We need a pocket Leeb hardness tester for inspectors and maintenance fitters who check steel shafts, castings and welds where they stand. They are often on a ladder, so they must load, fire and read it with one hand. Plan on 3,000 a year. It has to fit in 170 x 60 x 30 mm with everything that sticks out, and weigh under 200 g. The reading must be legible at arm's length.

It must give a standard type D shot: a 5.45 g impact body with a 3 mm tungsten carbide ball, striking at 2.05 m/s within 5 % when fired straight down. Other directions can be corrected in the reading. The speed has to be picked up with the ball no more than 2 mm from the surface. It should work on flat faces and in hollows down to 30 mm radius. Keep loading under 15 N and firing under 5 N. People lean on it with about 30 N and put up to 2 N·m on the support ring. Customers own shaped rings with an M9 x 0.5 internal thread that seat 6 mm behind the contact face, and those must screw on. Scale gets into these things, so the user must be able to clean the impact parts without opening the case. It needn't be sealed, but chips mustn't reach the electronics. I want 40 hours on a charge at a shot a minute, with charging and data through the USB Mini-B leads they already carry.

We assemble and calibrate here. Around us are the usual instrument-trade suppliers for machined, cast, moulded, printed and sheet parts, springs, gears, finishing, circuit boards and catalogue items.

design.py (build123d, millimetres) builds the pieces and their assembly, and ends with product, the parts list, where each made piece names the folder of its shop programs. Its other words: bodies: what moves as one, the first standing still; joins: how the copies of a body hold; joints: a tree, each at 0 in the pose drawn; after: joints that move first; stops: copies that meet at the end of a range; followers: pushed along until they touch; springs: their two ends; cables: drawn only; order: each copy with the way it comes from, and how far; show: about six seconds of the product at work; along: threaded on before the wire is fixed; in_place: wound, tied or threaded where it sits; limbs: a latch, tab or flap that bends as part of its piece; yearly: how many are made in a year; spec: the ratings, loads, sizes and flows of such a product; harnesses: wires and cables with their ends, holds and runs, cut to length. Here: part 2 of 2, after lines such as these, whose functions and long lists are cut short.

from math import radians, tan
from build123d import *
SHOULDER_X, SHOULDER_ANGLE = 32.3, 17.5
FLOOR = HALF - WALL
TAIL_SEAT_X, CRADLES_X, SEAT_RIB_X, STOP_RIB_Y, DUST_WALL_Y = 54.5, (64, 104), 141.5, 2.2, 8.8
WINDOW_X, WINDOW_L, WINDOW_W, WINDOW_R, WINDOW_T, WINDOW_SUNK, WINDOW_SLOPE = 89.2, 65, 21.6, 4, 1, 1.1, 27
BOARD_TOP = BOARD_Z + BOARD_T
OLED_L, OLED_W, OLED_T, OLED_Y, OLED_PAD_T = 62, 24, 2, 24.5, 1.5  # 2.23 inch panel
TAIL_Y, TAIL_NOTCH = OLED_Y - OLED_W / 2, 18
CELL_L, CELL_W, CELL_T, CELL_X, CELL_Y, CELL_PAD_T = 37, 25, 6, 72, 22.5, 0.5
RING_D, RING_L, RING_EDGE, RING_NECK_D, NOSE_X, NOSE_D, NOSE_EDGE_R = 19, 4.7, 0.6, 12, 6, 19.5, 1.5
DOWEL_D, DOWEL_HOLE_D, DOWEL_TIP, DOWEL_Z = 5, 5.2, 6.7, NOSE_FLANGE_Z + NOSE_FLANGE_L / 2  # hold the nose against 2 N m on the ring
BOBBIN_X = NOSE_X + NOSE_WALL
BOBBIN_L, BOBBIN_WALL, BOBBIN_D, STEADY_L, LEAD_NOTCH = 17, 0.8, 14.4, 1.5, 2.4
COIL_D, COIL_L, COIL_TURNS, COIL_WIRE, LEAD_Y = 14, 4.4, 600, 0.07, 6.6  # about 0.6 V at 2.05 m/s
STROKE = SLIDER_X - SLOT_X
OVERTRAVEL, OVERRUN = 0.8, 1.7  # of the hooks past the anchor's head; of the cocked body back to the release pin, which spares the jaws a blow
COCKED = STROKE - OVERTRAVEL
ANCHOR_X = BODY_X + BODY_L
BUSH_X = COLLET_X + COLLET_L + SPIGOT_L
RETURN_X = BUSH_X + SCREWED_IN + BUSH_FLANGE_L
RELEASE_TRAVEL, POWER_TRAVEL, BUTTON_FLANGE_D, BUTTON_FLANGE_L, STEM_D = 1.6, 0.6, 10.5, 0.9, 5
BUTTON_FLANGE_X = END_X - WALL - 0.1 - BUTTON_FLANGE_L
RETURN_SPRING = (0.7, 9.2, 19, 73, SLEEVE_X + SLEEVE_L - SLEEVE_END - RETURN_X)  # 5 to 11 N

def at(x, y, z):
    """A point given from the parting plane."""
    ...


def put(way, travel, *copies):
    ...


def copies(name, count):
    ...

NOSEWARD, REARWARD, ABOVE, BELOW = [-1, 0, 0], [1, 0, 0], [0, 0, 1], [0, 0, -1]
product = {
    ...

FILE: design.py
    "stops": [
        {"joint": "load", "at": 0, "between": ["Collet-1", "Guide bush-1"]},
        {"joint": "load", "at": STROKE, "between": ["Slider-1", "Front shell-1"]},
        {"joint": "shot", "at": COCKED, "between": ["Impact body-1", "Support ring-1"]},
        {"joint": "shot", "at": -OVERRUN, "between": ["Anchor-1", "Release pin-1"]},
        {"joint": "release", "at": 0, "between": ["Release button-1", "Front shell-1"]},
        {"joint": "release", "at": RELEASE_TRAVEL, "between": ["Release button-1", "Rear shell-1"]},
        {"joint": "power", "at": 0, "between": ["Power button-1", "Front shell-1"]},
        {"joint": "power", "at": POWER_TRAVEL, "between": ["Power button-1", "Rear shell-1"]},
    ],
    "springs": [
        {"copy": "Impact spring-1", "from": ["striker", at(ANCHOR_X, 0, 0)], "to": ["case", at(BUSH_X, 0, 0)]},
        {"copy": "Return spring-1", "from": ["case", at(RETURN_X, 0, 0)], "to": ["carriage", at(RETURN_X + RETURN_SPRING[-1], 0, 0)]},
        {"copy": "Button spring-1", "from": ["case", at(SEAT_RIB_X, 0, 0)], "to": ["trigger", at(BUTTON_FLANGE_X, 0, 0)]},
    ],
    "harnesses": [
        {"name": "Coil leads", "after": "Coil-1",
         "ends": {"coil": {"on": "Coil-1", "by": "solder", "at": at(BOBBIN_X + BOBBIN_WALL + COIL_L, LEAD_Y, 0), "out": REARWARD, "row": ABOVE, "pitch": 0.8},
                  "plug": {"board": "Board-1", "ref": "J4", "after": "@impact device"}},
         "holds": {"bobbin": {"by": "glue", "on": "Bobbin-1", "at": at(BOBBIN_X + BOBBIN_L - 5, LEAD_Y, 0), "along": REARWARD},
                   "wall": {"by": "glue", "on": "Front shell-1", "at": at(SHOULDER_X + 4, 14, 3), "along": [0.3, 1, 0], "after": "@impact device"}},
         "runs": [{"via": ["coil", 6, "bobbin", 20, at(NOSE_X + DOWEL_Z - 1, 8, 0), "wall", 15, "plug"], "cover": "twisted"}],
         "wires": [["COIL", "coil.1", "plug.1", "AWG32 red", 0.001], ["VREF", "coil.2", "plug.2", "AWG32 white", 0.001]]},
        {"name": "Display tail", "after": "Display-1",
         "ends": {"panel": {"on": "Display-1", "by": "lead", "at": at(WINDOW_X, TAIL_Y, BOARD_TOP + OLED_PAD_T + OLED_T / 4), "out": [0, -1, 0], "row": REARWARD},
                  "plug": {"board": "Board-1", "ref": "J3"}},
         "runs": [["panel", 7, "plug"]],
         "cables": [{"kind": "FFC 24-way 0.5 pitch", "from": "panel", "to": "plug", "amps": 0.02}]},
        {"name": "Cell leads", "after": "@impact device",
         "ends": {"cell": {"on": "Cell-1", "by": "lead", "at": at(CELL_X + CELL_L / 2, CELL_Y, CELL_PAD_T + CELL_T / 2 - FLOOR), "out": REARWARD, "row": [0, 1, 0], "pitch": 1},
                  "plug": {"board": "Board-1", "ref": "BT1"}},
         "runs": [["cell", 75, at(115, 33, -6), at(135, 33, -4), "plug"]],
         "wires": [["VBAT", "cell.1", "plug.1", "AWG28 red", 0.25], ["GND", "cell.2", "plug.2", "AWG28 black", 0.25], ["NTC", "cell.3", "plug.3", "AWG28 yellow", 0.001]]},
    ],
    "order": [
        {"group": "striker", "steps": [{"put": ["Impact body-1"]}, put(NOSEWARD, 10, "Ball-1"), put(REARWARD, 15, "Magnet-1"), put(REARWARD, 10, "Anchor-1")]},
        {"group": "catch", "steps": [{"put": ["Collet-1"]}, put(REARWARD, 10, "Catch tube-1"), put(REARWARD, 75, "Guide bush-1"), put(NOSEWARD, 40, "Impact spring-1")]},
        {"group": "pickup", "steps": [{"put": ["Bobbin-1"]}, {"put": ["Coil-1"], "in_place": "wound"}]},
        {"group": "trigger", "steps": [{"put": ["Release button-1"]}, put(NOSEWARD, 10, "Release pin-1"), put(NOSEWARD, 100, "Button spring-1")]},
        {"group": "impact device", "steps": [
            {"put": ["Nose sleeve-1"]}, put(REARWARD, 50, "@pickup"), put(REARWARD, 60, "Guide tube-1"), put(REARWARD, 60, "@catch"),
            put(REARWARD, 65, "Return spring-1"), put(REARWARD, 85, "Loading tube-1"),
            put(NOSEWARD, 55, "@striker"), put(NOSEWARD, 10, "Support ring-1"), put(REARWARD, 95, "@trigger"), put(ABOVE, 10, "Slider-1")]},
        {"group": "electronics", "steps": [  # the switches are reflowed with the board's other parts
            {"put": ["Board-1"]}, *[put(ABOVE, 10, f"Key switch-{n}", f"Key plunger-{n}") for n in (1, 2, 3)],
            put(BELOW, 10, "Power switch-1", "Power plunger-1"), put(ABOVE, 10, "Display pad-1"), put(ABOVE, 10, "Display-1")]},
        {"group": "back", "steps": [{"put": ["Rear shell-1"]}, put(ABOVE, 20, "Cell pad-1"), put(ABOVE, 20, "Cell-1")]},
        {"put": ["Front shell-1"]}, put(BELOW, 20, "Light pipe-1"), put(ABOVE, 10, "Window-1"), put(ABOVE, 10, "Keypad-1"),
        put(BELOW, 20, "@electronics"), put(BELOW, 15, *copies("Board screw", 4)), put(BELOW, 15, "Power button-1"),
        put(BELOW, 30, "@impact device"), put(BELOW, 20, "@back"), put(BELOW, 20, *copies("Case screw", 4)),
    ],
    "show": [
        {"move": {"power": POWER_TRAVEL}, "seconds": 0.3}, {"move": {"power": 0}, "light": True, "seconds": 0.4},
        {"move": {"release": RELEASE_TRAVEL}, "seconds": 0.7}, {"move": {"shot": COCKED}, "seconds": 0.3, "steady": True},
        {"move": {"shot": COCKED - 6}, "seconds": 0.2}, {"move": {"shot": COCKED}, "seconds": 0.3},
        {"move": {"release": 0}, "seconds": 0.6},
        {"move": {"load": STROKE}, "seconds": 1.5}, {"move": {"load": COCKED}, "seconds": 0.2},
        {"move": {"load": 0, "shot": 0}, "seconds": 1.5},
    ],
    "spec": {
        "size": [153, 54, 26], "grams": 160,  # the case is 24 thick, and the slider stands 2 above it
        # mean draw at a shot a minute: 0.14 W for 8 s, then 0.02 W with the screen dimmed and the controller asleep on its comparator
        "volts": 3.7, "watts": 0.036, "run_hours": 50, "ip": 20,
        "mates": [["Guide tube-1", "M9x0.5"], ["Board-1", "USB Mini-B"]],
        "loads": [{"on": "Support ring-1", "newtons": 30, "way": REARWARD, "at": at(0, 0, 0)}, {"joint": "load", "newtons": 15}, {"joint": "release", "newtons": 5}],
    },
}
